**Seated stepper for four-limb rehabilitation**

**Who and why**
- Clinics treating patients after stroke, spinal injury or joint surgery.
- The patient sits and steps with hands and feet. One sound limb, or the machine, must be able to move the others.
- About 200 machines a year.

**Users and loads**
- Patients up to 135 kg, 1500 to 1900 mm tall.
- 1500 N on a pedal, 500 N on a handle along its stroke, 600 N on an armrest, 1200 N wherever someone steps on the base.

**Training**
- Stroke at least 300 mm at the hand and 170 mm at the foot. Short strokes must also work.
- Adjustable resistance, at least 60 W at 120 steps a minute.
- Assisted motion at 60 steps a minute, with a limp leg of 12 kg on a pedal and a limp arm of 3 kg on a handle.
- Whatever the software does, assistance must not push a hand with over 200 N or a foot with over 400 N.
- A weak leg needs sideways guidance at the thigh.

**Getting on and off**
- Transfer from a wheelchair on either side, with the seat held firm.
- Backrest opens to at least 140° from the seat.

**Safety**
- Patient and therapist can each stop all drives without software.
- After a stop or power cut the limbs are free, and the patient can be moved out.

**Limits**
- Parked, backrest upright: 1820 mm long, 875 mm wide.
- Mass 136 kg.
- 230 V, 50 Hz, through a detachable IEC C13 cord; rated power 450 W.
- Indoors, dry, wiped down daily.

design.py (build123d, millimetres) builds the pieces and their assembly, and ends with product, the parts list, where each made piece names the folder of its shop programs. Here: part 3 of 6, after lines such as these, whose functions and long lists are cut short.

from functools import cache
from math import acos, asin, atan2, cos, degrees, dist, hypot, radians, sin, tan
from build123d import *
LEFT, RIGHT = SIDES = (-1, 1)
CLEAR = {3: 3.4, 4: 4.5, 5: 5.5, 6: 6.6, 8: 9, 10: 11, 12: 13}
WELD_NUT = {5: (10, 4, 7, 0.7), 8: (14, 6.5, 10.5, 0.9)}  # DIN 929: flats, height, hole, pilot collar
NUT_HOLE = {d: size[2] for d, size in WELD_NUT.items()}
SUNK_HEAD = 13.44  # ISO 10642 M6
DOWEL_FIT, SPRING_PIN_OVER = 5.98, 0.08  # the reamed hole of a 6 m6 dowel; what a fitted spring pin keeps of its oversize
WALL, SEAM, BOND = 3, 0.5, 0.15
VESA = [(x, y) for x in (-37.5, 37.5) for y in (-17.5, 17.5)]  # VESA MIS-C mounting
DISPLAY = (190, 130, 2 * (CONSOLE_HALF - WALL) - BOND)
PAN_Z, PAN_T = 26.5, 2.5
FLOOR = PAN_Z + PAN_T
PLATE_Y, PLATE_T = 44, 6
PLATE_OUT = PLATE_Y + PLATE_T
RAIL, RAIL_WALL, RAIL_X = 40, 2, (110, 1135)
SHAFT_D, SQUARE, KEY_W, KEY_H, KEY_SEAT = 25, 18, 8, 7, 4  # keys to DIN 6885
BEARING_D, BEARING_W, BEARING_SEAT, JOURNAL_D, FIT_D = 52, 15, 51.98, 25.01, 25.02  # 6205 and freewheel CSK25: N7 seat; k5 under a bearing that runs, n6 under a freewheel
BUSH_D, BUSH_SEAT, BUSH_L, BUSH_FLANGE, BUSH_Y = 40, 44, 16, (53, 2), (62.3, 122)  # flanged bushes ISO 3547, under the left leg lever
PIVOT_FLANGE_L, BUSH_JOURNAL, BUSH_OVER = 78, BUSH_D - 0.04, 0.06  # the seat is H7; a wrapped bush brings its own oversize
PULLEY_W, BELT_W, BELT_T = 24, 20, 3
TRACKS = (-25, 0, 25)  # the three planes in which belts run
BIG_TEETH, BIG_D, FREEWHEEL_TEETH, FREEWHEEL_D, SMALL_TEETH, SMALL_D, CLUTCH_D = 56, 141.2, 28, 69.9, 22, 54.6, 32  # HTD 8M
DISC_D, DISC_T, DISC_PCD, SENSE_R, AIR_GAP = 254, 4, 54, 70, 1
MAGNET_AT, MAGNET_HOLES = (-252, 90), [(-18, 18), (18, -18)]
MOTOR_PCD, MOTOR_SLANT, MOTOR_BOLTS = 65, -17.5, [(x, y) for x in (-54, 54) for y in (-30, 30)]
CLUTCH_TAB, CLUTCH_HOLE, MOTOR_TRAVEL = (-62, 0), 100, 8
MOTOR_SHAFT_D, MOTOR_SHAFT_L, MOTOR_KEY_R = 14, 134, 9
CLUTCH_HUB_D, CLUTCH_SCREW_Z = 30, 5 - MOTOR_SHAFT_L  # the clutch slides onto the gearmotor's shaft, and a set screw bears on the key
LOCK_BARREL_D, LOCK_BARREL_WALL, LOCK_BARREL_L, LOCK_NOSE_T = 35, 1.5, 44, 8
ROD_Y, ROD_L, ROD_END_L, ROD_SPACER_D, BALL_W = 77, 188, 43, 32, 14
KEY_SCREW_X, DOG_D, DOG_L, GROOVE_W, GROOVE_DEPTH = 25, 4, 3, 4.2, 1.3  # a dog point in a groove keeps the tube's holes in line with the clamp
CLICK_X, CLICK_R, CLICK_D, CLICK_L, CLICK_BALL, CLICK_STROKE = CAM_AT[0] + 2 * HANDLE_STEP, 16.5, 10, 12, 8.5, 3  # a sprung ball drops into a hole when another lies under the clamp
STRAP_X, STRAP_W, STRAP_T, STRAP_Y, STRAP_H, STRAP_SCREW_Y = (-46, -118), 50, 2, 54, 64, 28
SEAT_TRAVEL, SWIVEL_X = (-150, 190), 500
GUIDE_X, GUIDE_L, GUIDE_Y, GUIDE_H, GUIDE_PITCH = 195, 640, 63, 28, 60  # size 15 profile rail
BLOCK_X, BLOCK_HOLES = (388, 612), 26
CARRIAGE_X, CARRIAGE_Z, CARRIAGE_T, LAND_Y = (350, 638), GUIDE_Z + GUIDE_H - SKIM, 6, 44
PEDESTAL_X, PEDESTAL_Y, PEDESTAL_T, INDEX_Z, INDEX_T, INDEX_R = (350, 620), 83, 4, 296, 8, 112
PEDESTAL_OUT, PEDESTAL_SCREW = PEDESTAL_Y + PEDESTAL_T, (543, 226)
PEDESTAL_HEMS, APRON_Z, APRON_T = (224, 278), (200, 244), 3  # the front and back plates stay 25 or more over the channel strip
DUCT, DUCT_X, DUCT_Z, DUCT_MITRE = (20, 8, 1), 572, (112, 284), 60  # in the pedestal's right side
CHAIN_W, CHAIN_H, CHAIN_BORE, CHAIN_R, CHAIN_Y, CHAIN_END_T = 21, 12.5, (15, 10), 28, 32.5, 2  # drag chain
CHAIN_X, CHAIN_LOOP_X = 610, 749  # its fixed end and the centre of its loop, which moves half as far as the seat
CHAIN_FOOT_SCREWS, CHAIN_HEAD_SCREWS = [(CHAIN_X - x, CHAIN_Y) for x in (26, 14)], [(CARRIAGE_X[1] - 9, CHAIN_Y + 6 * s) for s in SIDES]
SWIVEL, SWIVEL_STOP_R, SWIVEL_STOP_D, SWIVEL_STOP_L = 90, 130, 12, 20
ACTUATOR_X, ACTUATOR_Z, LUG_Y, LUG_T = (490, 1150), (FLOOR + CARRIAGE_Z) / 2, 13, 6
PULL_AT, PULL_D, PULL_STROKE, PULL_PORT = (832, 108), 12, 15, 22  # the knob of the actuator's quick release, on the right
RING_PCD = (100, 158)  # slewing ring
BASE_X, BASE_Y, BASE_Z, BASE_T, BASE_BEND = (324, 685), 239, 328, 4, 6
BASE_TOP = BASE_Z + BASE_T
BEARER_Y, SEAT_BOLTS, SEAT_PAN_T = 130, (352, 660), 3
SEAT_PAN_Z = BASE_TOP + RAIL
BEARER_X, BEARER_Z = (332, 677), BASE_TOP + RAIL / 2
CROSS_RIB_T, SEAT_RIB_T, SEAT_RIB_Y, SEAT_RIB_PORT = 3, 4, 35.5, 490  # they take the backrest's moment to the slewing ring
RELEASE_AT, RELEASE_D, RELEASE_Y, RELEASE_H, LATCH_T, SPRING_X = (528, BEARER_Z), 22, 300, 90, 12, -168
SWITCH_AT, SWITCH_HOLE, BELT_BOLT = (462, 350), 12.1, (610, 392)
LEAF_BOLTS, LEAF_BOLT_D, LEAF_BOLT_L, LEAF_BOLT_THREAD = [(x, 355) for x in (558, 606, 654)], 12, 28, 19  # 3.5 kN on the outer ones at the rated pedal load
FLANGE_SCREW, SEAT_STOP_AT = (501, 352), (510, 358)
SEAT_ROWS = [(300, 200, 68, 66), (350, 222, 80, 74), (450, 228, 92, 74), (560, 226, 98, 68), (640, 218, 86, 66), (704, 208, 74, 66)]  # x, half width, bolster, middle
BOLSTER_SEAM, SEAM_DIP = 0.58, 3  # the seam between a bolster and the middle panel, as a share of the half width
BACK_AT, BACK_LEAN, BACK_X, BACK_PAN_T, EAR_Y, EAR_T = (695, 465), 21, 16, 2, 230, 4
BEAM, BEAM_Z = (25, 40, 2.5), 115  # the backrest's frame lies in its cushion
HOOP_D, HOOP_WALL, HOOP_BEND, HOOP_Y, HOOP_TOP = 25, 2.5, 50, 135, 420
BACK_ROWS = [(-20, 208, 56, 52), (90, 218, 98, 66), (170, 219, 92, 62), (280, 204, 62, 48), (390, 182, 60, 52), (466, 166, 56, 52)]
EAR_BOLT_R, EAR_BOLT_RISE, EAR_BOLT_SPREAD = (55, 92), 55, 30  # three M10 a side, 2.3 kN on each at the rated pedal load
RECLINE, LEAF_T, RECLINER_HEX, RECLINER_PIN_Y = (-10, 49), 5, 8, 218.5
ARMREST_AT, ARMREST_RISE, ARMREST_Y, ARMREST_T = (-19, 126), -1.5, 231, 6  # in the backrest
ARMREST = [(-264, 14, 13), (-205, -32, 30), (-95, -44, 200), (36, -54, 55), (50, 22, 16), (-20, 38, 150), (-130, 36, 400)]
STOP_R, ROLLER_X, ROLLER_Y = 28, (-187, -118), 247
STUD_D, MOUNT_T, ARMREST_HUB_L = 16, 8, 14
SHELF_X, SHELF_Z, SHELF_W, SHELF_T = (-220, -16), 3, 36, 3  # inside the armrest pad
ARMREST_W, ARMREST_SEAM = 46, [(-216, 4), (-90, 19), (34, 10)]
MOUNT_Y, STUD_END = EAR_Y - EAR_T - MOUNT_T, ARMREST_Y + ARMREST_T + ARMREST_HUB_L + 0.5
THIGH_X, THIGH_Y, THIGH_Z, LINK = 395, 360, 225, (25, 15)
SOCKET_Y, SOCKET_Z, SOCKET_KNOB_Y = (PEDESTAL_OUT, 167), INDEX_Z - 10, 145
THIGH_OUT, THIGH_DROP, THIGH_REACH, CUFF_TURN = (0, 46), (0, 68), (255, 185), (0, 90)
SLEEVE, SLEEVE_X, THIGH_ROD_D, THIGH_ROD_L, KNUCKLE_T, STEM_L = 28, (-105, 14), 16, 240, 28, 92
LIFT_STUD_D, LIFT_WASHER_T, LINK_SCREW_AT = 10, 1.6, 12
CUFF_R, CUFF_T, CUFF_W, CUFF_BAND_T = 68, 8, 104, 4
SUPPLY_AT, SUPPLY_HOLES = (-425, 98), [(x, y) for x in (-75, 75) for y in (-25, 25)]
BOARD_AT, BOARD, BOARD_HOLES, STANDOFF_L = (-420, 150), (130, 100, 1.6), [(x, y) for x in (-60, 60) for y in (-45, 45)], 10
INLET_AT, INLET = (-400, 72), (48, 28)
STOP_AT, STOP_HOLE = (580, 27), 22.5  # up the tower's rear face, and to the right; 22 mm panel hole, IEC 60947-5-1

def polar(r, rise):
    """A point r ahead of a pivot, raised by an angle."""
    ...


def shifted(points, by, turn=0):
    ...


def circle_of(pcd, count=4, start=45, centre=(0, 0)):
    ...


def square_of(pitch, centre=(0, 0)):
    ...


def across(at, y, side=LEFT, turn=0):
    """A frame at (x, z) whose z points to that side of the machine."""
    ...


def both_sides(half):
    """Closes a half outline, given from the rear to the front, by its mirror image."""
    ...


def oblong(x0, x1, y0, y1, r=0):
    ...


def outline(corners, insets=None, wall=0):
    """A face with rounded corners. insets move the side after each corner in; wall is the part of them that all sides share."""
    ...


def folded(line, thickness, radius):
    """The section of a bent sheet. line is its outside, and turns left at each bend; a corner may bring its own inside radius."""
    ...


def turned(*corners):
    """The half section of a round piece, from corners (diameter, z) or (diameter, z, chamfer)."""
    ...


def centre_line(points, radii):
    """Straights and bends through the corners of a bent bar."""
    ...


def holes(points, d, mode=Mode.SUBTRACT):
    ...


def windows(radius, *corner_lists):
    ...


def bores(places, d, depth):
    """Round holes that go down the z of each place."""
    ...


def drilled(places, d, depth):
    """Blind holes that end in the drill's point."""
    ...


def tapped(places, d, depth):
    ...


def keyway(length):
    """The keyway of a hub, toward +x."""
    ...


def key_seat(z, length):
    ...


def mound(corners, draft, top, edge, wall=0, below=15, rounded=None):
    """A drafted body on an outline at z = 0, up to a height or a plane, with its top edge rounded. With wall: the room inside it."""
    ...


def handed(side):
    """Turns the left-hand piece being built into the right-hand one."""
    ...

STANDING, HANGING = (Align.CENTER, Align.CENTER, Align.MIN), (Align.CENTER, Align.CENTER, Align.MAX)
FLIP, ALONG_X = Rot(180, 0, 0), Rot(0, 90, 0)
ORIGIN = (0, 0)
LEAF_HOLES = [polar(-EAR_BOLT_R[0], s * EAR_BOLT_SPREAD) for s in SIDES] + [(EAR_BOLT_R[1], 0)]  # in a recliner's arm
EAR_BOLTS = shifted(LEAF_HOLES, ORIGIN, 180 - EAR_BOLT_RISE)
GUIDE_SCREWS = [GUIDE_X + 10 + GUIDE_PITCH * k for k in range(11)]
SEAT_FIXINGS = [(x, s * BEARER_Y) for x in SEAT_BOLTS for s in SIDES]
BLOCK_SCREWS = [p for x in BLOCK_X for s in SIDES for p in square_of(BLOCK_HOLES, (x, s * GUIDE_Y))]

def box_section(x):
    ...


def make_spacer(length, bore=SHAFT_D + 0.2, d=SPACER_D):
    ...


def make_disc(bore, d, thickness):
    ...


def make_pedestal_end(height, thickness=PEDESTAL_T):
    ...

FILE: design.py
def make_pedestal_back():
    return make_pedestal_end(INDEX_Z - PEDESTAL_HEMS[1])


def make_pedestal_apron():
    """Soft rubber below the front plate; it gives way to a finger."""
    return make_pedestal_end(APRON_Z[1] - APRON_Z[0], APRON_T)


def make_index_plate():
    """Eight latch slots round the slewing ring"""
    with BuildPart() as plate:
        with BuildSketch():
            Circle(INDEX_R + 22)
            add(outline(oblong(CARRIAGE_X[0] - SWIVEL_X, CARRIAGE_X[1] - SWIVEL_X, -PEDESTAL_OUT, PEDESTAL_OUT, 2)))
            add(outline(oblong(THIGH_X - SWIVEL_X - 15, THIGH_X - SWIVEL_X + 15, -SOCKET_KNOB_Y, SOCKET_KNOB_Y, 4)))  # backs the thigh sockets
            with PolarLocations(INDEX_R, 8):
                RectangleRounded(24, LATCH_T + 0.9, 1, mode=Mode.SUBTRACT)
            holes(circle_of(RING_PCD[1], 6, 0), 8)
            holes(shifted(BLOCK_SCREWS, (-SWIVEL_X, 0)), 8.5)  # the guide blocks' screws go in through these
            windows(3, oblong(INDEX_R + 5, INDEX_R + 40, CHAIN_Y - 13, CHAIN_Y + 25))  # and the drag chain's through this notch
            holes([ORIGIN], 126)
        extrude(amount=INDEX_T)
    return plate.part


def make_swivel_stop():
    """Two under the seat base meet one on the index plate, so that the cable can't be wound up"""
    with BuildPart() as stop:
        Cylinder(SWIVEL_STOP_D / 2, SWIVEL_STOP_L, align=STANDING)
    return stop.part


def make_seat_base():
    x0, x1 = BASE_X
    with BuildPart() as base:
        extrude(Plane.YZ.offset(x0) * folded([(-BASE_Y, 385), (-BASE_Y, BASE_Z), (BASE_Y, BASE_Z), (BASE_Y, 385)], BASE_T, BASE_BEND), x1 - x0)
        with BuildSketch(Plane.XZ):
            add(outline([(545, 392), (596, 371), (x1 + 5, 371), (x1 + 5, 392)]))
            holes([SWITCH_AT], SWITCH_HOLE, Mode.ADD)
            holes(LEAF_BOLTS, LEAF_BOLT_D + 0.1, Mode.ADD)
        extrude(amount=BASE_Y, both=True, mode=Mode.SUBTRACT)
        bores([across(RELEASE_AT, -BASE_Y)], RELEASE_D + 0.5, BASE_T)
        bores([across(FLANGE_SCREW, -BASE_Y)], 5, BASE_T)
        bores([across(SEAT_STOP_AT, BASE_Y, RIGHT)], STOP_HOLE, BASE_T)  # for the patient's stop button
        with BuildSketch(Plane.XY.offset(BASE_Z)):
            holes(circle_of(RING_PCD[0], 6, 30, (SWIVEL_X, 0)), CLEAR[8], Mode.ADD)
            holes(SEAT_FIXINGS, 16, Mode.ADD)
            holes([(SWIVEL_X, 0)], 60, Mode.ADD)
            holes([(SWIVEL_X + SWIVEL_STOP_R, 0)], 12, Mode.ADD)
            for s in SIDES:
                add([outline(oblong(345, 425, s * 50, s * 98, 15)), outline(oblong(580, 664, s * 50, s * 98, 15)), outline(oblong(345, 655, s * 162, s * 210, 20))])
            with Locations((SWIVEL_X - INDEX_R, 0)):
                RectangleRounded(26, LATCH_T + 0.9, 1)
        extrude(amount=BASE_T, mode=Mode.SUBTRACT)
    return base.part


def make_recliner_stud():
    """Plug-welded in the seat base's flange and ground flush; its plain shank bears in flange and leaf"""
    with BuildPart() as stud:
        Cylinder(LEAF_BOLT_D / 2, LEAF_BOLT_L, align=STANDING)
    return stud.part


def make_seat_bearer():
    """Under the cushion"""
    with BuildPart() as bearer:
        extrude(box_section(BEARER_X[0]), BEARER_X[1] - BEARER_X[0])
        bores([Pos(x, 0, RAIL / 2) for x in SEAT_BOLTS], CLEAR[8], RAIL_WALL)
        bores([Pos(x, 0, 0) for x in SEAT_BOLTS], 16, RAIL / 2)  # the bolts' heads go in here
        bores([across((RELEASE_AT[0], 0), -RAIL / 2)], RELEASE_D + 0.5, RAIL)
        bores([across((SWITCH_AT[0], 0), -RAIL / 2)], 12, RAIL)
    return bearer.part


def make_cross_rib():
    """Shuts the bearers' ends and carries the seat base's flanges; the hand rail passes over its low ends"""
    end, full = BASE_Y - BASE_T, BEARER_Y + RAIL / 2 + 10
    with BuildPart() as rib:
        extrude(outline(both_sides([(0, end - BASE_BEND), (BASE_BEND, end), (20, end), (22, full + 30, 20), (RAIL, full, 20)])), CROSS_RIB_T)
    return rib.part


def make_seat_rib():
    """From cross rib to cross rib over the slewing ring; its weld leaves out the ring's screws"""
    with BuildPart() as rib:
        with BuildSketch():
            add(outline(oblong(*BEARER_X, BASE_TOP, SEAT_PAN_Z)))
            holes([RELEASE_AT], RELEASE_D + 1)
            holes([(SEAT_RIB_PORT, BEARER_Z)], 12)
        extrude(amount=SEAT_RIB_T)
    return rib.part


HAND_RAIL = [(380, -195, 0), (298, -195, 0), (298, 195, 0), (380, 195, 0)]
RELEASE_LEVER = [(0, BEARER_Y + 26, 0), (0, 22 - RELEASE_Y, 0), (0, -RELEASE_Y, RELEASE_H), (-145, -RELEASE_Y, RELEASE_H)]  # its riser leans, for a straight between the bends
TUBE_BEND = 33


def make_bent_tube(corners, d, wall=2.5, bend=TUBE_BEND):
    with BuildPart() as tube:
        with BuildSketch(Plane(corners[0], z_dir=Vector(corners[1]) - Vector(corners[0]))):
            Circle(d / 2)
            holes([ORIGIN], d - 2 * wall)
        sweep(path=centre_line(corners, [bend] * 2))
    return tube.part


def make_hand_rail():
    return make_bent_tube(HAND_RAIL, 16)


def make_release_lever():
    with BuildPart() as lever:
        add(make_bent_tube(RELEASE_LEVER, RELEASE_D))
        bores([Pos(0, 0, RELEASE_D / 2)], 6, RELEASE_D)
    return lever.part


def make_swivel_latch():
    """From the release lever's axis: a tooth for the index plate, and a peg for the spring"""
    tooth, rest = SWIVEL_X - INDEX_R - RELEASE_AT[0], BASE_TOP - RELEASE_AT[1]
    with BuildPart() as latch:
        with BuildSketch():
            add(outline([(18, -18, 16), (18, 18, 16), (-18, 18, 16), (tooth - 12, 0, 4), (tooth - 14, -10), (SPRING_X + 3, -10), (SPRING_X + 3, 6, 2), (SPRING_X - 3, 6, 2), (SPRING_X - 3, -10), (SPRING_X - 13, -10),
                         (SPRING_X - 13, rest), (tooth - 7, rest), (tooth - 7, -56, 2), (tooth + 9, -56, 2), (tooth + 9, -18, 1)]))
            holes([ORIGIN], RELEASE_D + 0.2)
        extrude(amount=LATCH_T)
        bores([Pos(0, 18, LATCH_T / 2) * Rot(-90, 0, 0)], 6, 36)
    return latch.part


SPRING_D, SPRING_WIRE, SPRING_L = 18, 1.4, 30


def make_latch_spring():
    return make_disc(SPRING_D - 2 * SPRING_WIRE, SPRING_D, SPRING_L)


def make_seat_pan():
    with BuildPart() as pan:
        with BuildSketch():
            add(outline(both_sides([(682, 200, 30), (560, 220, 200), (366, 220, 100), (304, 186, 30)])))
            holes(SEAT_FIXINGS, NUT_HOLE[8])
            holes([(x, y) for x in (420, 505, 590) for y in (-140, -55, 55, 140)], 68)  # the foam breathes here
        extrude(amount=SEAT_PAN_T)
    return pan.part


def cushion_sections(rows, end):
    """Sections of a flat-backed cushion with a bolster at each side; both ends round off over the length end."""
    x0, x1 = rows[0][0], rows[-1][0]
    curve = Edge.make_spline([Vector(r[1:]) for r in rows], parameters=[r[0] for r in rows])
    nose = [(end * (1 - cos(radians(a))), sin(radians(a))) for a in (12, 32, 52, 72)]
    steps = round((x1 - x0 - 2 * end) / 22)
    stations = [(x0 + d, f) for d, f in nose] + [(x0 + end + (x1 - x0 - 2 * end) * k / steps, 1) for k in range(steps + 1)] + [(x1 - d, f) for d, f in reversed(nose)]
    sections = []
    for x, full in stations:
        half, bolster, middle = (size - end * (1 - full) for size in curve.geom_adaptor().Value(x).Coord())
        seam = BOLSTER_SEAM * half
        side = [(half, 0), (half - 3, 0.45 * bolster), (half - 12, 0.85 * bolster), (half - 36, bolster), ((half - 36 + seam) / 2, (bolster + middle) / 2 + 1), (seam, middle - SEAM_DIP)]
        panel = [side[-1], *((seam * k / 5, middle) for k in range(4, -5, -1)), (-seam, middle - SEAM_DIP)]
        runs = [[Vector(x, y, z) for y, z in run] for run in (side, panel, [(-y, z) for y, z in reversed(side)])]
        sections.append(Face(Wire([*(Edge.make_spline(run, parameters=list(range(len(run)))) for run in runs), Edge.make_line(runs[-1][-1], runs[0][0])])))
    return sections


def nut_pockets():
    """Over the seat pan's weld nuts"""
    with BuildPart() as pockets:
        with Locations(*SEAT_FIXINGS):
            Cone(10, 9.5, 9, align=STANDING)
    return pockets.part


def make_seat_cushion():
    with BuildPart() as cushion:
        loft(cushion_sections(SEAT_ROWS, 36))
        add(nut_pockets(), mode=Mode.SUBTRACT)
    return cushion.part


HOOP = [(BACK_X - HOOP_D / 2, y, z) for z, y in both_sides([(BEAM_Z + BEAM[1] / 2, HOOP_Y), (HOOP_TOP, HOOP_Y)])]


def back_grooves():
    """For the recliner shaft, the beam and the hoop"""
    path, beam, hoop = centre_line([(z - 5 * (z < HOOP_TOP), y, 0) for _, y, z in HOOP], [HOOP_BEND] * 2), BEAM[1] / 2 + 1, HOOP_D / 2 + 1
    with BuildPart() as grooves:
        sweep(Plane(path @ 0, x_dir=(0, 0, 1), z_dir=path % 0) * outline(both_sides([(0, hoop + 1.5), (HOOP_D + 0.5, hoop, 11)])), path)
        extrude(Plane.XZ * Pos(BEAM_Z, 0) * outline([(-beam - 1.5, 0), (beam + 1.5, 0), (beam, BEAM[0] + 1.5, 3), (-beam, BEAM[0] + 1.5, 3)]), EAR_Y, both=True)
        extrude(Plane.XZ * outline([(-8, 0), (8, 0), (6.5, BACK_X + 7, 6), (-6.5, BACK_X + 7, 6)]), EAR_Y, both=True)
    return grooves.part


def make_back_cushion():
    with BuildPart() as cushion:
        loft(cushion_sections(BACK_ROWS, 32))
        add(back_grooves(), mode=Mode.SUBTRACT)
    return cushion.part


STOP_PIN = shifted([(0, -STOP_R)], ARMREST_AT, -ARMREST_RISE)[0]


def make_back_pan():
    """Stitch-welded behind the beam and the hoop."""
    with BuildPart() as pan:
        extrude(outline(both_sides([(464, 160, 40), (280, 203, 400), (154, 217, 100), (40, 217, 10), (20, 200, 10)])), BACK_PAN_T)
    return pan.part


def make_back_beam():
    """Takes the hoop's moment out to the armrest mounts and the ears"""
    depth, height, wall = BEAM
    with BuildPart() as beam:
        with BuildSketch(Plane.XZ):
            RectangleRounded(depth, height, 2 * wall)
            RectangleRounded(depth - 2 * wall, height - 2 * wall, wall, mode=Mode.SUBTRACT)
        extrude(amount=MOUNT_Y, both=True)
    return beam.part


def make_back_hoop():
    """Stands on the beam and carries the pan up to its top"""
    with BuildPart() as hoop:
        add(make_bent_tube(HOOP, HOOP_D, HOOP_WALL, HOOP_BEND))
    return hoop.part


def make_back_ear():
    rear = BACK_X + EAR_T
    with BuildPart() as ear:
        with BuildSketch():
            add(outline([(rear, 38, 6), (rear, 154, 8), (-44, 154, 8), (-44, 112, 10), (-68, 88, 14), (-68, 9, 12), (-39, 9, 6), (-18, 38, 10)]))
            holes([ARMREST_AT, STOP_PIN], STUD_D)
            holes(EAR_BOLTS, CLEAR[10])
        extrude(amount=EAR_T)
    return ear.part


def make_stop_pin():
    """The armrest's screw rests on it"""
    with BuildPart() as pin:
        Cylinder(STUD_D / 2, ROLLER_Y + 7 - MOUNT_Y, align=STANDING)
    return pin.part


def recliner_cover_outline():
    return outline([(-42, -42, 8), (42, -42, 8), (38, 42, 32), (-38, 42, 32)])


def make_recliner_cover():
    with BuildPart() as cover:
        extrude(recliner_cover_outline(), 12)
        fillet(cover.edges().group_by(Axis.Z)[-1], 6)
        bores([Pos(0, 0, 12)], 10.5, 12)
    return cover.part


def make_recliner_shaft():
    """Turns both recliners from the handwheel"""
    with BuildPart() as shaft:
        hexagon(RECLINER_HEX, -BASE_Y - 6, BASE_Y + 28)
        bores([across((0, s * RECLINER_PIN_Y), -RECLINER_HEX / 2) for s in SIDES], 2, RECLINER_HEX)
    return shaft.part


def make_armrest_mount():
    """Backs the ear, ends the beam, and ties the stop pin to the pivot stud"""
    with BuildPart() as mount:
        with BuildSketch():
            add(outline(oblong(-20, 36, -STOP_R - 15, 20, 8)))
            holes([ORIGIN, (0, -STOP_R)], STUD_D)
        extrude(amount=MOUNT_T)
    return mount.part


def make_armrest_stud():
    with BuildPart() as stud:
        Cylinder(STUD_D / 2, STUD_END - MOUNT_Y, align=STANDING)
        tapped([Pos(0, 0, STUD_END - MOUNT_Y)], 8, 13)
    return stud.part


def make_armrest_hub():
    return make_spacer(ARMREST_HUB_L, STUD_D + 0.2, 24)


def make_armrest_arm():
    with BuildPart() as arm:
        with BuildSketch():
            add(outline([(-228, 14, 4), (-212, -10, 6), (-112, -10, 4), (-104, -38, 6), (-15, -38, 3), (-15, -18), (7, -18, 12), (18, -7, 12), (18, STUD_D / 2), (38, STUD_D / 2, 2), (36, 20, 4),
                         (-20, 28, 60), (-130, 26, 200)]))
            holes([ORIGIN], STUD_D + 0.5)
        extrude(amount=ARMREST_T)
    return arm.part


def make_armrest_shelf():
    """Welded across the arm, inside the pad over most of its width; carries a patient who pushes up"""
    with BuildPart() as shelf:
        extrude(outline(oblong(*SHELF_X, -SHELF_W / 2, SHELF_W / 2, 4)), SHELF_T)
    return shelf.part


def make_armrest_nut():
    """Carries the stop screw"""
    with BuildPart() as nut:
        Box(16, 20, 20)
        bores([Pos(0, 0, 10)], 8, 20)
    return nut.part


def make_armrest_roller():
    length = ROLLER_X[1] - ROLLER_X[0]
    with BuildPart() as roller:
        revolve(turned((0, 0), (25, 0, 2), (25, length, 2), (0, length)))
        tapped([Pos(0, 0, length)], 8, 22)
    return roller.part


def armrest_core():
    """The room in the armrest pad for the stop screw and the shelf; its walls lean 4 degrees where they open into the roller's recess"""
    with BuildPart() as core:
        add(mound([(-125, -38, 5), (22, -38, 22), (37, -18, 20), (37, 14, 6), (-14, 14, 6), (-14, -17, 5), (-125, -17, 5)], [4, 2, 2, 2, 2, 4, 4], 22, 3))
        add(mound(oblong(SHELF_X[0] - 1, SHELF_X[1] + 6, SHELF_Z - 0.7, SHELF_Z + SHELF_T + 0.7, 2), 1, SHELF_W + 1.5, 1))
    return core.part


def make_armrest_pad(side):
    with BuildPart() as pad:
        add(mound(ARMREST, 2, ARMREST_W, 10, below=0))
        with BuildSketch(Plane.XY.offset(ARMREST_W)):  # seam of the top pad
            SlotArc(Edge.make_three_point_arc(*ARMREST_SEAM), 3)
        extrude(amount=-1.5, taper=20, mode=Mode.SUBTRACT)
        add(mound(oblong(ROLLER_X[0] - 4, ROLLER_X[1] + 4, -70, -13, 6), -2, 60, 3), mode=Mode.SUBTRACT)
        add(armrest_core(), mode=Mode.SUBTRACT)
        Cone(2.6, 4.2, 47, align=STANDING, mode=Mode.SUBTRACT)  # for the pivot screw's key
        add(pad.part.moved(across(ORIGIN, 0)), mode=Mode.REPLACE)
        handed(side)
    return pad.part


def make_left_armrest_pad():
    return make_armrest_pad(LEFT)


def make_right_armrest_pad():
    return make_armrest_pad(RIGHT)


# ---------------------------------------------------------------- Thigh supports

def make_thigh_socket():
    """On the pedestal, under the seat; the support plugs into it"""
    with BuildPart() as socket:
        with BuildSketch(Plane.XZ):
            RectangleRounded(30, 20, 2.5)
            RectangleRounded(26, 16, 0.5, mode=Mode.SUBTRACT)
        extrude(amount=SOCKET_Y[1] - SOCKET_Y[0])
        bores([Pos(15, SOCKET_Y[0] - SOCKET_KNOB_Y, 0) * ALONG_X], NUT_HOLE[8], 4)
    return socket.part


THIGH_LINK, LINK_BENDS = [(0, -SOCKET_Y[0], SOCKET_Z + 0.5), (0, -270, SOCKET_Z + 0.5), (0, -THIGH_Y, THIGH_Z + 38), (0, -THIGH_Y, THIGH_Z - 14)], (35, 35)

LINK_SLANT = Vector(THIGH_LINK[2]) - Vector(THIGH_LINK[1])
LINK_SCREW = Pos(*THIGH_LINK[1]) * Rot(degrees(atan2(-LINK_SLANT.Z, -LINK_SLANT.Y)), 0, 0) * Pos(0, -LINK_SCREW_AT, LINK[1] / 2)


def make_thigh_link():
    with BuildPart() as link:
        with BuildSketch(Plane(THIGH_LINK[0], x_dir=(1, 0, 0), z_dir=(0, -1, 0))):
            Rectangle(*LINK)
        sweep(path=centre_line(THIGH_LINK, LINK_BENDS))
        bores([across((0, THIGH_Z), -THIGH_Y - LINK[1] / 2)], LIFT_STUD_D + 0.2, LINK[1])
        tapped([LINK_SCREW], 4, 8)
    return link.part


SLEEVE_SCREWS, KNUCKLE_SEAT, KNUCKLE_PIN = (-53, -35), 27, 55
ROD_FLAT, ROD_FLAT_R = (100, THIGH_REACH[0] - KNUCKLE_SEAT + 3), 5.5


def sleeve_outline():
    half = SLEEVE / 2
    return Plane.XZ * outline([(SLEEVE_X[0], -half), (SLEEVE_X[1], -half, 12), (SLEEVE_X[1], half, 12), (SLEEVE_X[0], half)])


def make_thigh_sleeve():
    """It turns on a stud on its inner face, so that the rod passes right through it"""
    with BuildPart() as sleeve:
        extrude(sleeve_outline(), SLEEVE / 2, both=True)
        bores([Pos(SLEEVE_X[1], 0, 0) * ALONG_X], THIGH_ROD_D + 0.5, SLEEVE_X[1] - SLEEVE_X[0])
        bores([across((x, 0), -SLEEVE / 2) for x in (*SLEEVE_SCREWS, 0)], 6, SLEEVE / 2)
    return sleeve.part


def make_thigh_rod():
    """Both set screws bear on its flat at any reach, and the flat's end meets the catch screw"""
    with BuildPart() as rod:
        Cylinder(THIGH_ROD_D / 2, THIGH_ROD_L, align=STANDING)
        chamfer(rod.edges().filter_by(GeomType.CIRCLE), 0.5)
        block(ROD_FLAT_R, THIGH_ROD_D, -THIGH_ROD_D, THIGH_ROD_D, *ROD_FLAT, mode=Mode.SUBTRACT)
        bores([across((0, KNUCKLE_PIN - KNUCKLE_SEAT), -THIGH_ROD_D / 2)], 5, THIGH_ROD_D)
    return rod.part


def knuckle_outline():
    with BuildSketch() as knuckle:
        Circle(23)
        add(outline(oblong(0, 80, -15, 15, 4)))
        fillet([v for v in knuckle.vertices() if 10 < v.X < 20], 20)
    return knuckle.sketch


def make_knuckle():
    with BuildPart() as knuckle:
        extrude(knuckle_outline(), KNUCKLE_T / 2, both=True)
        fillet(knuckle.edges().group_by(Axis.Z)[0] + knuckle.edges().group_by(Axis.Z)[-1], 3)
        bores([Pos(0, 0, KNUCKLE_T / 2)], 8.2, KNUCKLE_T)
        drilled([Pos(80, 0, 0) * ALONG_X], THIGH_ROD_D + 0.5, 80 - KNUCKLE_SEAT)
        bores([across((KNUCKLE_PIN, 0), -15)], 5, 30)  # cross pin
    return knuckle.part


def make_cuff_stem():
    with BuildPart() as stem:
        Cylinder(9, STEM_L, align=STANDING)
        chamfer(stem.edges().filter_by(GeomType.CIRCLE), 0.5)
        tapped([FLIP, Pos(0, 0, STEM_L)], 8, 16)
    return stem.part


def make_cuff_band():
    """From the stem: x inward, y up."""
    r = CUFF_R + CUFF_BAND_T
    with BuildPart() as band:
        extrude(folded([(r + 12, r + 12), (0, r + 12), (0, -14)], CUFF_BAND_T, CUFF_R), 11, both=True)
        bores([Pos(CUFF_BAND_T, 0, 0) * ALONG_X], CLEAR[8], CUFF_BAND_T)
    return band.part


def make_thigh_cuff():
    """Its tongue passes under the thigh and closes on the other end by hook and loop"""
    x0, x1, top, low = CUFF_BAND_T, CUFF_BAND_T + 2 * CUFF_R + 10, CUFF_R + 12, -CUFF_R - 2
    arch, lap = [(x1, top), (x0, top), (x0, -50)], x0 - CUFF_T - BOND
    with BuildPart() as cuff:
        extrude(folded([(x1, -16), *arch], CUFF_T, CUFF_R - CUFF_T), CUFF_W / 2, both=True)
        extrude(folded([(lap, -16), (lap, low, 10), (x1, low, 40), *arch], CUFF_T, CUFF_R - CUFF_T), STRAP_W / 2, both=True)
        bores([Pos(x0 + CUFF_T, 0, 0) * ALONG_X], 15, CUFF_T)
    return cuff.part


def make_control_board():
    with BuildPart() as board:
        with BuildSketch():
            Rectangle(*BOARD[:2])
            holes(BOARD_HOLES, 3.2)
        extrude(amount=BOARD[2])
    return board.part


# ---------------------------------------------------------------- Bought parts

BUTTON_HEAD = {3: (5.7, 1.65, 2), 4: (7.6, 2.2, 2.5), 5: (9.5, 2.75, 3), 6: (10.5, 3.3, 4), 8: (14, 4.4, 5), 10: (17.5, 5.5, 6)}  # ISO 7380
CAP_HEAD = {4: (7, 4, 3), 8: (13, 8, 6), 10: (16, 10, 8)}  # ISO 4762


def hexagon(flats, z0, z1, mode=Mode.ADD):
    extrude(outline(circle_of(flats / cos(radians(30)), 6, 0)).moved(Pos(0, 0, z0)), z1 - z0, mode=mode)


def block(x0, x1, y0, y1, z0, z1, r=0, mode=Mode.ADD):
    extrude(outline(oblong(x0, x1, y0, y1, r)).moved(Pos(0, 0, z0)), z1 - z0, mode=mode)


@cache
def make_button_screw(d, length):
    head, high, key = BUTTON_HEAD[d]
    with BuildPart() as screw:
        with BuildSketch(Plane.XZ):
            with BuildLine():
                Polyline((0.2 * head, high), (0, high), (0, -length), (d / 2, -length), (d / 2, 0), (head / 2, 0), (head / 2, 0.15 * high))
                RadiusArc((head / 2, 0.15 * high), (0.2 * head, high), -0.6 * head)
            make_face()
        revolve()
        hexagon(key, 0.4 * high, high, Mode.SUBTRACT)
    return screw.part


@cache
def make_cap_screw(d, length):
    head, high, key = CAP_HEAD[d]
    with BuildPart() as screw:
        revolve(turned((0, -length), (d, -length), (d, 0), (head, 0), (head, high, 0.1 * high), (0, high)))
        hexagon(key, 0.45 * high, high, Mode.SUBTRACT)
    return screw.part


@cache
def make_set_screw(d, length):
    with BuildPart() as screw:
        revolve(turned((0, -length), (d, -length, 0.6), (d, 0), (0, 0)))
        hexagon(d / 2, -0.5 * d, 0, Mode.SUBTRACT)
    return screw.part


def make_dog_screw(d, length):
    with BuildPart() as screw:
        revolve(turned((0, -length), (DOG_D, -length), (DOG_D, DOG_L - length), (d, DOG_L - length, 0.6), (d, 0), (0, 0)))
        hexagon(d / 2, -0.5 * d, 0, Mode.SUBTRACT)
    return screw.part


@cache
def make_nut(d, flats, high):
    with BuildPart() as nut:
        hexagon(flats, 0, high)
        bores([Pos(0, 0, high)], d, high)
    return nut.part


def make_weld_nut(d):
    flats, high, hole, pilot = WELD_NUT[d]
    with BuildPart() as nut:
        hexagon(flats, 0, high)
        Cylinder(hole / 2 - 0.05, pilot, align=HANGING)
        bores([Pos(0, 0, high)], d, high + pilot)
    return nut.part


def make_sunk_screw(length):
    with BuildPart() as screw:
        revolve(turned((0, -length), (6, -length, 0.6), (6, 3 - SUNK_HEAD / 2), (SUNK_HEAD, 0), (0, 0)))
        hexagon(4, -2.5, 0, Mode.SUBTRACT)
    return screw.part


@cache
def make_round(*corners):
    with BuildPart() as part:
        revolve(turned(*corners))
    return part.part


@cache
def make_lock_nut(d):
    flats, thread, high = {5: (8, 4.7, 6.2), 10: (16, 8.4, 11.4), 12: (18, 10.8, 14.4)}[d]  # ISO 7040
    with BuildPart() as nut:
        hexagon(flats, 0, thread)
        Cylinder(0.45 * flats, high, align=STANDING)
        bores([Pos(0, 0, high)], d, high)
    return nut.part


def make_spring_pin(d, length):
    return make_round((0, -length / 2), (d + SPRING_PIN_OVER, -length / 2, 0.3), (d + SPRING_PIN_OVER, length / 2, 0.3), (0, length / 2))


def make_clevis_pin():
    groove = 2 * (LUG_Y + LUG_T) + 1
    return make_round((0, 3), (15, 3, 0.5), (15, 0), (10, 0), (10, -groove), (8, -groove), (8, -groove - 1.05), (10, -groove - 1.05), (10, -groove - 4, 0.5), (0, -groove - 4))


def make_clevis_clip():
    with BuildPart() as clip:
        add(make_disc(8, 16, 1))
        block(0, 9, -3.5, 3.5, 0, 1, mode=Mode.SUBTRACT)
    return clip.part


def make_index_body(d, length, flats, pin, stroke):
    with BuildPart() as body:
        hexagon(flats, 0, stroke)
        Cylinder(d / 2, length, align=HANGING)
        bores([Pos(0, 0, stroke)], pin + 0.06, stroke + length)
        bores([Pos(0, 0, stroke - 1)], pin + 2.1, stroke + 2)
    return body.part


def make_index_pin(length, pin, stroke, knob):
    """Stands out of its body by its stroke."""
    return make_round((0, -length - stroke), (pin, -length - stroke, 0.5), (pin, -3), (pin + 2, -3), (pin + 2, -1), (pin, -1), (pin, stroke), (0.55 * knob, stroke), (0.55 * knob, stroke + 0.35 * knob),
                      (knob, stroke + 0.45 * knob), (knob, stroke + 0.7 * knob, 2), (0, stroke + 0.7 * knob))


def make_click_body():
    d, bore = CLICK_D + SPRING_PIN_OVER, CLICK_BALL + 0.1
    return make_round((0, -CLICK_L), (d, -CLICK_L, 0.3), (d, 0, 0.5), (bore - 0.4, 0), (bore, -0.6), (bore, -CLICK_BALL), (0, -CLICK_BALL))


def make_click_ball():
    with BuildPart() as ball:
        with Locations((0, 0, CLICK_STROKE - CLICK_BALL / 2)):
            Sphere(CLICK_BALL / 2)
    return ball.part


def make_pull_bush():
    return make_round((6.1, 4), (18, 4, 0.5), (18, 0), (PULL_D, 0), (PULL_D, -28), (0, -28), (0, -25), (8.1, -25), (8.1, PULL_STROKE - 20), (6.1, PULL_STROKE - 20))


def make_pull_knob():
    return make_round((0, -25), (8, -25), (8, -20), (6, -20), (6, 4), (14, 4), (14, 20), (32, 24), (32, 32, 3), (0, 32))


def make_idler_stud(stand):
    return make_round((0, -14), (12, -14), (12, 0), (22, 0), (22, stand - 0.05), (15, stand - 0.05), (15, stand + 18), (20, stand + 18), (20, stand + BELT_W), (0, stand + BELT_W))


def make_idler_roller(stand, d=SMALL_D, teeth=SMALL_TEETH):
    with BuildPart() as roller:
        revolve(turned((15.1, stand), (d, stand), (d, stand + BELT_W), (20.2, stand + BELT_W), (20.2, stand + 17.95), (15.1, stand + 17.95)))
        if teeth:
            extrude(tooth_gaps(d, teeth, stand), BELT_W, mode=Mode.SUBTRACT)
    return roller.part


def make_sleeve(bore, d, length):
    return make_round((bore, 0), (d, 0), (d, length), (bore, length))


def make_lever_bush():
    (d, t), back = BUSH_FLANGE, BUSH_SEAT + BUSH_OVER
    return make_round((BUSH_D, t - BUSH_L), (back, t - BUSH_L, 0.6), (back, 0), (d, 0), (d, t), (BUSH_D, t, 1))


def make_bearing_inner():
    return make_round((SHAFT_D, 0), (33.6, 0), (33.6, 5), (36, 7.5), (33.6, 10), (33.6, BEARING_W), (SHAFT_D, BEARING_W))


def make_bearing_outer():
    return make_round((33.7, 0.3), (45, 0.3), (45, 0), (BEARING_D, 0), (BEARING_D, BEARING_W), (45, BEARING_W), (45, 14.7), (33.7, 14.7), (33.7, 10), (36.1, 7.5), (33.7, 5))


@cache
def make_key(length):
    with BuildPart() as key:
        extrude(key_seat(0, length), KEY_H)
    return key.part


def tooth_gaps(d, teeth, z):
    with BuildSketch(Plane.XY.offset(z)) as gaps:
        with PolarLocations(d / 2 - 0.9, teeth):
            Circle(2.6)
    return gaps.sketch


@cache
def make_rocker_pulley():
    with BuildPart() as pulley:
        revolve(turned((SHAFT_D + 0.02, 0), (50, 0), (50, 8), (120, 8), (120, 0), (BIG_D, 0), (BIG_D, PULLEY_W), (120, PULLEY_W), (120, 16), (50, 16), (50, TRACKS[2]), (SHAFT_D + 0.02, TRACKS[2])))
        extrude(tooth_gaps(BIG_D, BIG_TEETH, 0), PULLEY_W, mode=Mode.SUBTRACT)
        bores([Pos(*p, PULLEY_W) for p in circle_of(85, 6)], 24, PULLEY_W)
        keyway(TRACKS[2])
    return pulley.part


@cache
def make_flanged_pulley(d, teeth, bore):
    with BuildPart() as pulley:
        revolve(turned((bore, 0, 0.5), (d + 6, 0), (d + 6, 1.5), (d, 1.5), (d, PULLEY_W - 1.5), (d + 6, PULLEY_W - 1.5), (d + 6, PULLEY_W), (bore, PULLEY_W, 0.5)))
        extrude(tooth_gaps(d, teeth, 1.5), PULLEY_W - 3, mode=Mode.SUBTRACT)
    return pulley.part


def belt_loop(wheels, out):
    """Anticlockwise round wheels (centre, radius); a negative radius presses on the belt's back."""
    circles = [(Vector(c), (r if r > 0 else r - BELT_T) + out) for c, r in wheels]
    spans = [degrees(atan2((b - a).Y, (b - a).X) - acos((ra - rb) / (b - a).length)) for (a, ra), (b, rb) in zip(circles, circles[1:] + circles[:1])]
    arcs = []
    for (centre, r), arrive, leave in zip(circles, spans[-1:] + spans, spans):
        wrap = (leave - arrive) % 360 - 360 * (r < 0)
        arcs.append(Edge.make_three_point_arc(*(centre + Vector(r, 0).rotate(Axis.Z, arrive + wrap * t) for t in (0, 0.5, 1))))
    return Face(Wire(arcs + [Edge.make_line(a @ 1, b @ 0) for a, b in zip(arcs, arcs[1:] + arcs[:1])]))


def make_belt(*wheels):
    with BuildPart() as belt:
        with BuildSketch():
            add(belt_loop(wheels, BELT_T))
            add(belt_loop(wheels, 0), mode=Mode.SUBTRACT)
        extrude(amount=BELT_W / 2, both=True)
    return belt.part


def make_gearmotor():
    with BuildPart() as motor:
        revolve(turned((0, 4), (40, 4), (40, 0), (77, 0), (77, -7), (0, -7)))
        extrude(outline(oblong(-40, 57, -42, 42, 12)).rotate(Axis.Z, 28.5).moved(Pos(0, 0, -62)), 55)
        with Locations(Rot(0, 0, 28.5) * Pos(29, -30, -34.5) * Rot(90, 0, 0)):
            Cylinder(27, 135, align=STANDING)
        bores([Pos(0, 0, -12)], 14.1, 50)
        bores([Pos(0, 0, -20)], 30.2, 20.1)
        bores([Pos(*p, 0) for p in circle_of(MOTOR_PCD)], 6, 13)
    return motor.part


def make_gearmotor_shaft():
    d, end = MOTOR_SHAFT_D, -MOTOR_SHAFT_L
    with BuildPart() as shaft:
        revolve(turned((0, -13), (d, -13), (d, -20.05), (30, -20.05), (30, -40.05), (d, -40.05), (d, end, 0.5), (0, end)))
        block(0, MOTOR_KEY_R, -2.5, 2.5, end + 2, -66)
    return shaft.part


def make_clutch_rotor():
    bore, hub, end = MOTOR_SHAFT_D + 0.02, CLUTCH_HUB_D, -MOTOR_SHAFT_L
    with BuildPart() as rotor:
        revolve(turned((bore, -63, 0.5), (CLUTCH_D + 0.05, -63), (CLUTCH_D + 0.05, -87), (44, -87), (44, -90), (80, -90), (80, -108), (hub, -108), (hub, -114), (34, -116), (hub, -118), (hub, end), (bore, end)))
        block(0, MOTOR_KEY_R + 0.3, -2.5, 2.5, end, -63, mode=Mode.SUBTRACT)
        bores([Pos(hub / 2, 0, CLUTCH_SCREW_Z) * ALONG_X], 5, hub / 2 - MOTOR_KEY_R)
    return rotor.part


TAB_Z = (-PLATE_OUT - PLATE_Y, -2 * PLATE_Y)  # the clutch's torque tab lies inside the right plate


def make_clutch_field():
    with BuildPart() as field:
        revolve(turned((30.1, -108.3), (84, -108.3), (84, -124), (30.1, -124), (30.1, -118), (34.1, -116), (30.1, -114)))
        block(-44, -40.5, -9, 9, -112, TAB_Z[1])
        block(-72, -40.5, -9, 9, *TAB_Z)
        bores([Pos(*CLUTCH_TAB, TAB_Z[1])], 6, TAB_Z[1] - TAB_Z[0])
    return field.part


MAGNET_PITCH = dist(*MAGNET_HOLES)


@cache
def make_brake_magnet():
    with BuildPart() as magnet:
        high = PLATE_Y - DISC_T / 2 - AIR_GAP
        block(-48, 48, -22, 22, 0, 10)
        for x0, x1 in ((-48, -32), (-16, 16), (32, 48)):
            block(x0, x1, -22, 22, 10, high)
        block(-31, 31, -37, 37, 11, high - 3, 15)
        bores([Pos(s * MAGNET_PITCH / 2, 0, 0) * FLIP for s in SIDES], 6, 9.5)
    return magnet.part


LOCK_TRAVEL = 13


def make_lock_solenoid():
    return make_round((0, 0), (31.7, 0), (31.7, LOCK_BARREL_L - 0.3), (12.1, LOCK_BARREL_L - 0.3), (12.1, 20 + LOCK_TRAVEL), (18.2, 20 + LOCK_TRAVEL), (18.2, 10), (0, 10))


def make_read_head():
    with BuildPart() as head:
        block(-8, 8, -16, 16, -18, 0, 2)
        block(-26, 0, -8, 8, -18, -7)
        bores([Pos(0, s * 10, 0) for s in SIDES], 4, 8)
    return head.part


def make_power_supply():
    with BuildPart() as supply:
        block(-118.5, 99.5, -52.5, 52.5, -41, 0, 1)
        block(84, 100, -48, 48, -41, -18, mode=Mode.SUBTRACT)
        bores([Pos(-40, 0, -39)], 58, 2)
        bores([Pos(*p, 0) for p in SUPPLY_HOLES], 4, 6)
    return supply.part


def make_flanged_case(flange, case, high, fixing):
    with BuildPart() as part:
        block(-flange[0], flange[0], -flange[1], flange[1], 0, 4, 3)
        block(-case[0], case[0], -case[1], case[1], 4, high, 2)
        bores([Pos(*p, 4) for p in fixing], CLEAR[4], 4)
    return part.part


def make_mains_inlet():
    with BuildPart() as inlet:
        x, y = INLET[0] / 2 - 0.1, INLET[1] / 2 - 0.1
        block(-28, 28, -17, 17, 0, 4, 6)
        block(-x, x, -y, y, -32, 0)
        block(-x - 0.6, x + 0.6, -4, 4, -8, -PAN_T - 0.1)
        block(-21, 3, -8, 8, -14, 4, 2, Mode.SUBTRACT)
        block(9, 21, -9, 9, 4, 7, 1)
    return inlet.part


@cache
def make_standoff():
    with BuildPart() as standoff:
        hexagon(5.5, 0, STANDOFF_L)
        Cylinder(1.5, 6, align=HANGING)
        bores([Pos(0, 0, STANDOFF_L)], 3, 7)
    return standoff.part


def make_display():
    with BuildPart() as display:
        block(-DISPLAY[1] / 2, DISPLAY[1] / 2, -DISPLAY[0] / 2, DISPLAY[0] / 2, 0, DISPLAY[2], 4)
        bores([Pos(*p, 0) * FLIP for p in VESA], 4, 8)
    return display.part


@cache
def make_guide_rail():
    with BuildPart() as rail:
        extrude(Plane.YZ.offset(GUIDE_X) * outline([(y, z) for z, y in both_sides([(15, 7.5), (12.5, 7.5), (11, 6), (9.5, 7.5), (0, 7.5)])]), GUIDE_L)
        bores([Pos(x, 0, 15) for x in GUIDE_SCREWS], CLEAR[4], 15)
        bores([Pos(x, 0, 15) for x in GUIDE_SCREWS], 7.5, 5.3)
    return rail.part


@cache
def make_guide_block():
    with BuildPart() as runner:
        extrude(Plane.YZ * outline([(y, z) for z, y in both_sides([(GUIDE_H, 17), (4.3, 17), (4.3, 7.55), (9.5, 7.55), (11, 6.05), (12.5, 7.55), (15.05, 7.55)])]), 30.5, both=True)
        bores([Pos(*p, GUIDE_H) for p in square_of(BLOCK_HOLES)], 4, 6)
    return runner.part


def make_actuator():
    """From its rear eye; z runs forward."""
    with BuildPart() as actuator:
        revolve(turned((0, -13), (25, -13), (25, 24), (38, 24), (38, 430), (25.1, 430), (25.1, 46), (0, 46)))
        block(-22, 78, -28, 28, 24, 44, 21)
        block(28, 48, 28, 42, 24, 44)  # quick release
        with Locations((50, 0, 44)):
            Cylinder(25, 115, align=STANDING)
        bores([across(ORIGIN, -15)], 10.1, 30)
    return actuator.part


def make_actuator_rod():
    with BuildPart() as rod:
        revolve(turned((0, 13), (25, 13), (25, -410), (0, -410)))
        bores([across(ORIGIN, -15)], 10.1, 30)
    return rod.part


def make_duct_sleeve():
    """Flattened in the cable duct; it stands 2 out of both mouths and keeps the cables off their edges"""
    width, depth = (size - 2 * DUCT[2] - 0.2 for size in DUCT[:2])
    low, high = DUCT_Z[0] + 10, DUCT_Z[1] - 10
    with BuildPart() as sleeve:
        with BuildSketch(Plane.XY.offset(low)):
            SlotOverall(width, depth)
            SlotOverall(width - 0.8, depth - 0.8, mode=Mode.SUBTRACT)
        extrude(amount=high - low)
    return sleeve.part


def make_drag_chain():
    low, high = FLOOR + CHAIN_H / 2, FLOOR + CHAIN_H / 2 + 2 * CHAIN_R
    with BuildPart() as chain:
        with BuildLine(Plane.XZ.offset(-CHAIN_Y)):
            Line((CHAIN_X, low), (CHAIN_LOOP_X, low))
            JernArc((CHAIN_LOOP_X, low), (1, 0), CHAIN_R, 180)
            Line((CHAIN_LOOP_X, high), (CARRIAGE_X[1], high))
        with BuildSketch(Plane.YZ.offset(CHAIN_X)):
            with Locations((CHAIN_Y, low)):
                Rectangle(CHAIN_W, CHAIN_H)
                Rectangle(*CHAIN_BORE, mode=Mode.SUBTRACT)
        sweep()
        block(CHAIN_X - 32, CHAIN_X, CHAIN_Y - CHAIN_W / 2, CHAIN_Y + CHAIN_W / 2, FLOOR, FLOOR + CHAIN_END_T)
        bores([Pos(*p, FLOOR + CHAIN_END_T) for p in CHAIN_FOOT_SCREWS], CLEAR[3], CHAIN_END_T)
    return chain.part


def make_chain_head():
    edge, top, half = CARRIAGE_X[1], CARRIAGE_Z + CARRIAGE_T, CHAIN_W / 2 + 0.1
    with BuildPart() as head:
        block(edge - 16, edge + 16, CHAIN_Y - half - 1.5, CHAIN_Y + half + 1.5, top, top + CHAIN_END_T)
        for s in SIDES:
            block(edge + 0.5, edge + 16, CHAIN_Y + s * half, CHAIN_Y + s * (half + 1.5), FLOOR + 2 * CHAIN_R, top)
        bores([Pos(*p, top + CHAIN_END_T) for p in CHAIN_HEAD_SCREWS], CLEAR[3], CHAIN_END_T)
    return head.part


def make_swivel_outer():
    with BuildPart() as outer:
        revolve(turned((130.1, 0), (180, 0), (180, 20), (130.1, 20), (130.1, 15), (136.1, 12), (130.1, 9)))
        bores([Pos(*p, 20) for p in circle_of(RING_PCD[1], 6, 0)], CLEAR[8], 20)
        bores([Pos(*p, 20) for p in circle_of(RING_PCD[1], 6, 0)], 14, 8)
    return outer.part


def make_swivel_inner():
    with BuildPart() as inner:
        revolve(turned((70, 4), (130, 4), (130, 9), (136, 12), (130, 15), (130, 24), (70, 24)))
        bores([Pos(*p, 24) for p in circle_of(RING_PCD[0], 6, 30)], 8, 20)
    return inner.part


@cache
def make_recliner_foot():
    bolts = [(x - BACK_AT[0], z - BACK_AT[1]) for x, z in (*LEAF_BOLTS, BELT_BOLT)]
    past = 2 * degrees(asin((BUTTON_HEAD[10][0] + 10.1) / 4 / EAR_BOLT_R[0]))
    with BuildPart() as leaf:
        with BuildSketch():
            Circle(42)
            add(outline([(-30, 10), (-104, -66, 40), (-152, -92, 10), (-152, -126, 10), (-27, -126, 10), (24, -20)]))
            holes(bolts[:-1], LEAF_BOLT_D + 0.1)  # drilled in the jig that drills the seat base
            holes(bolts[-1:], 8)
            holes([ORIGIN], 20.1)
            for s, end in zip(SIDES, RECLINE):  # the head of an ear screw meets these
                SlotCenterPoint(*(polar(r, EAR_BOLT_RISE + BACK_LEAN + end + s * (EAR_BOLT_SPREAD + past)) for r in (42, EAR_BOLT_R[0])), 10)
        extrude(amount=LEAF_T)
    return leaf.part


@cache
def make_recliner_arm():
    with BuildPart() as leaf:
        revolve(turned((0, -LEAF_T), (70, -LEAF_T), (70, EAR_T), (20, EAR_T), (20, EAR_T + LEAF_T - 0.2), (0, EAR_T + LEAF_T - 0.2)))
        hexagon(RECLINER_HEX + 0.1, -LEAF_T, EAR_T + LEAF_T, Mode.SUBTRACT)
        extrude(outline(both_sides([(104, 8, 8), (48, 42, 10), (25, 22)])), -LEAF_T)
        with Locations(*LEAF_HOLES):
            Cylinder(10, 8, align=HANGING)
        bores([Pos(*p, 0) for p in LEAF_HOLES], 10, 8)
    return leaf.part


def make_handwheel():
    with BuildPart() as wheel:
        revolve(turned((0, 0), (28, 0), (28, 5), (60, 8, 2), (60, 25, 4), (0, 25)))
        hexagon(RECLINER_HEX - 0.08, 0, 19, Mode.SUBTRACT)
    return wheel.part


def make_round_plug(d):
    return make_round((0, -10), (d - 4.92, -10, 1), (d - 4.92, 0), (d, 0), (d, 3, 1), (0, 3))


def make_cable_bush(bore, d, length):
    return make_round((bore, -length), (d + 0.08, -length), (d + 0.08, 0), (d + 4, 0), (d + 4, 1.5), (bore, 1.5, 0.5))


def make_belt_buckle():
    with BuildPart() as buckle:
        block(-13, 50, -13, 13, 0, 4, 10)
        block(42, 96, -19, 19, 0, 24, 6)
        bores([Pos(0, 0, 4)], CLEAR[8], 4)
    return buckle.part


def make_buckle_button():
    with BuildPart() as button:
        block(96, 118, -15, 15, 2, 23, 3)
    return button.part


def make_belt_retractor():
    with BuildPart() as retractor:
        block(-20, 13, -13, 13, 0, 4, 8)
        block(-76, -14, -48, 2, 0, 52, 14)
        bores([Pos(0, 0, 4)], CLEAR[8], 4)
    return retractor.part


@cache
def make_knob(d, length, grip, high):
    with BuildPart() as knob:
        revolve(turned((0, -length), (d, -length), (d, 0), (0.5 * grip, 0), (0.5 * grip, 0.35 * high), (grip, 0.45 * high, 1), (grip, high, 2), (0, high)))
        bores([Pos(*p, high) for p in circle_of(1.18 * grip, 6)], 0.36 * grip, 0.65 * high)
        bores([Pos(0, 0, high)], 0.5 * grip, 2)
    return knob.part


def make_rod_end():
    with BuildPart() as eye:
        Cylinder(14, 10.5)
        with Locations(Pos(12, 0, 0) * ALONG_X):
            Cylinder(7.5, ROD_END_L - 12, align=STANDING)
        with Locations(Pos(ROD_END_L, 0, 0) * ALONG_X):
            Cylinder(9.5, 6.5, align=HANGING)
        Sphere(9.55, mode=Mode.SUBTRACT)
        bores([Pos(ROD_END_L, 0, 0) * ALONG_X], 10, 21)
    return eye.part


def make_rod_ball():
    with BuildPart() as ball:
        Sphere(9.5)
        Cylinder(10, BALL_W, mode=Mode.INTERSECT)
        Cylinder(5, BALL_W, mode=Mode.SUBTRACT)
    return ball.part
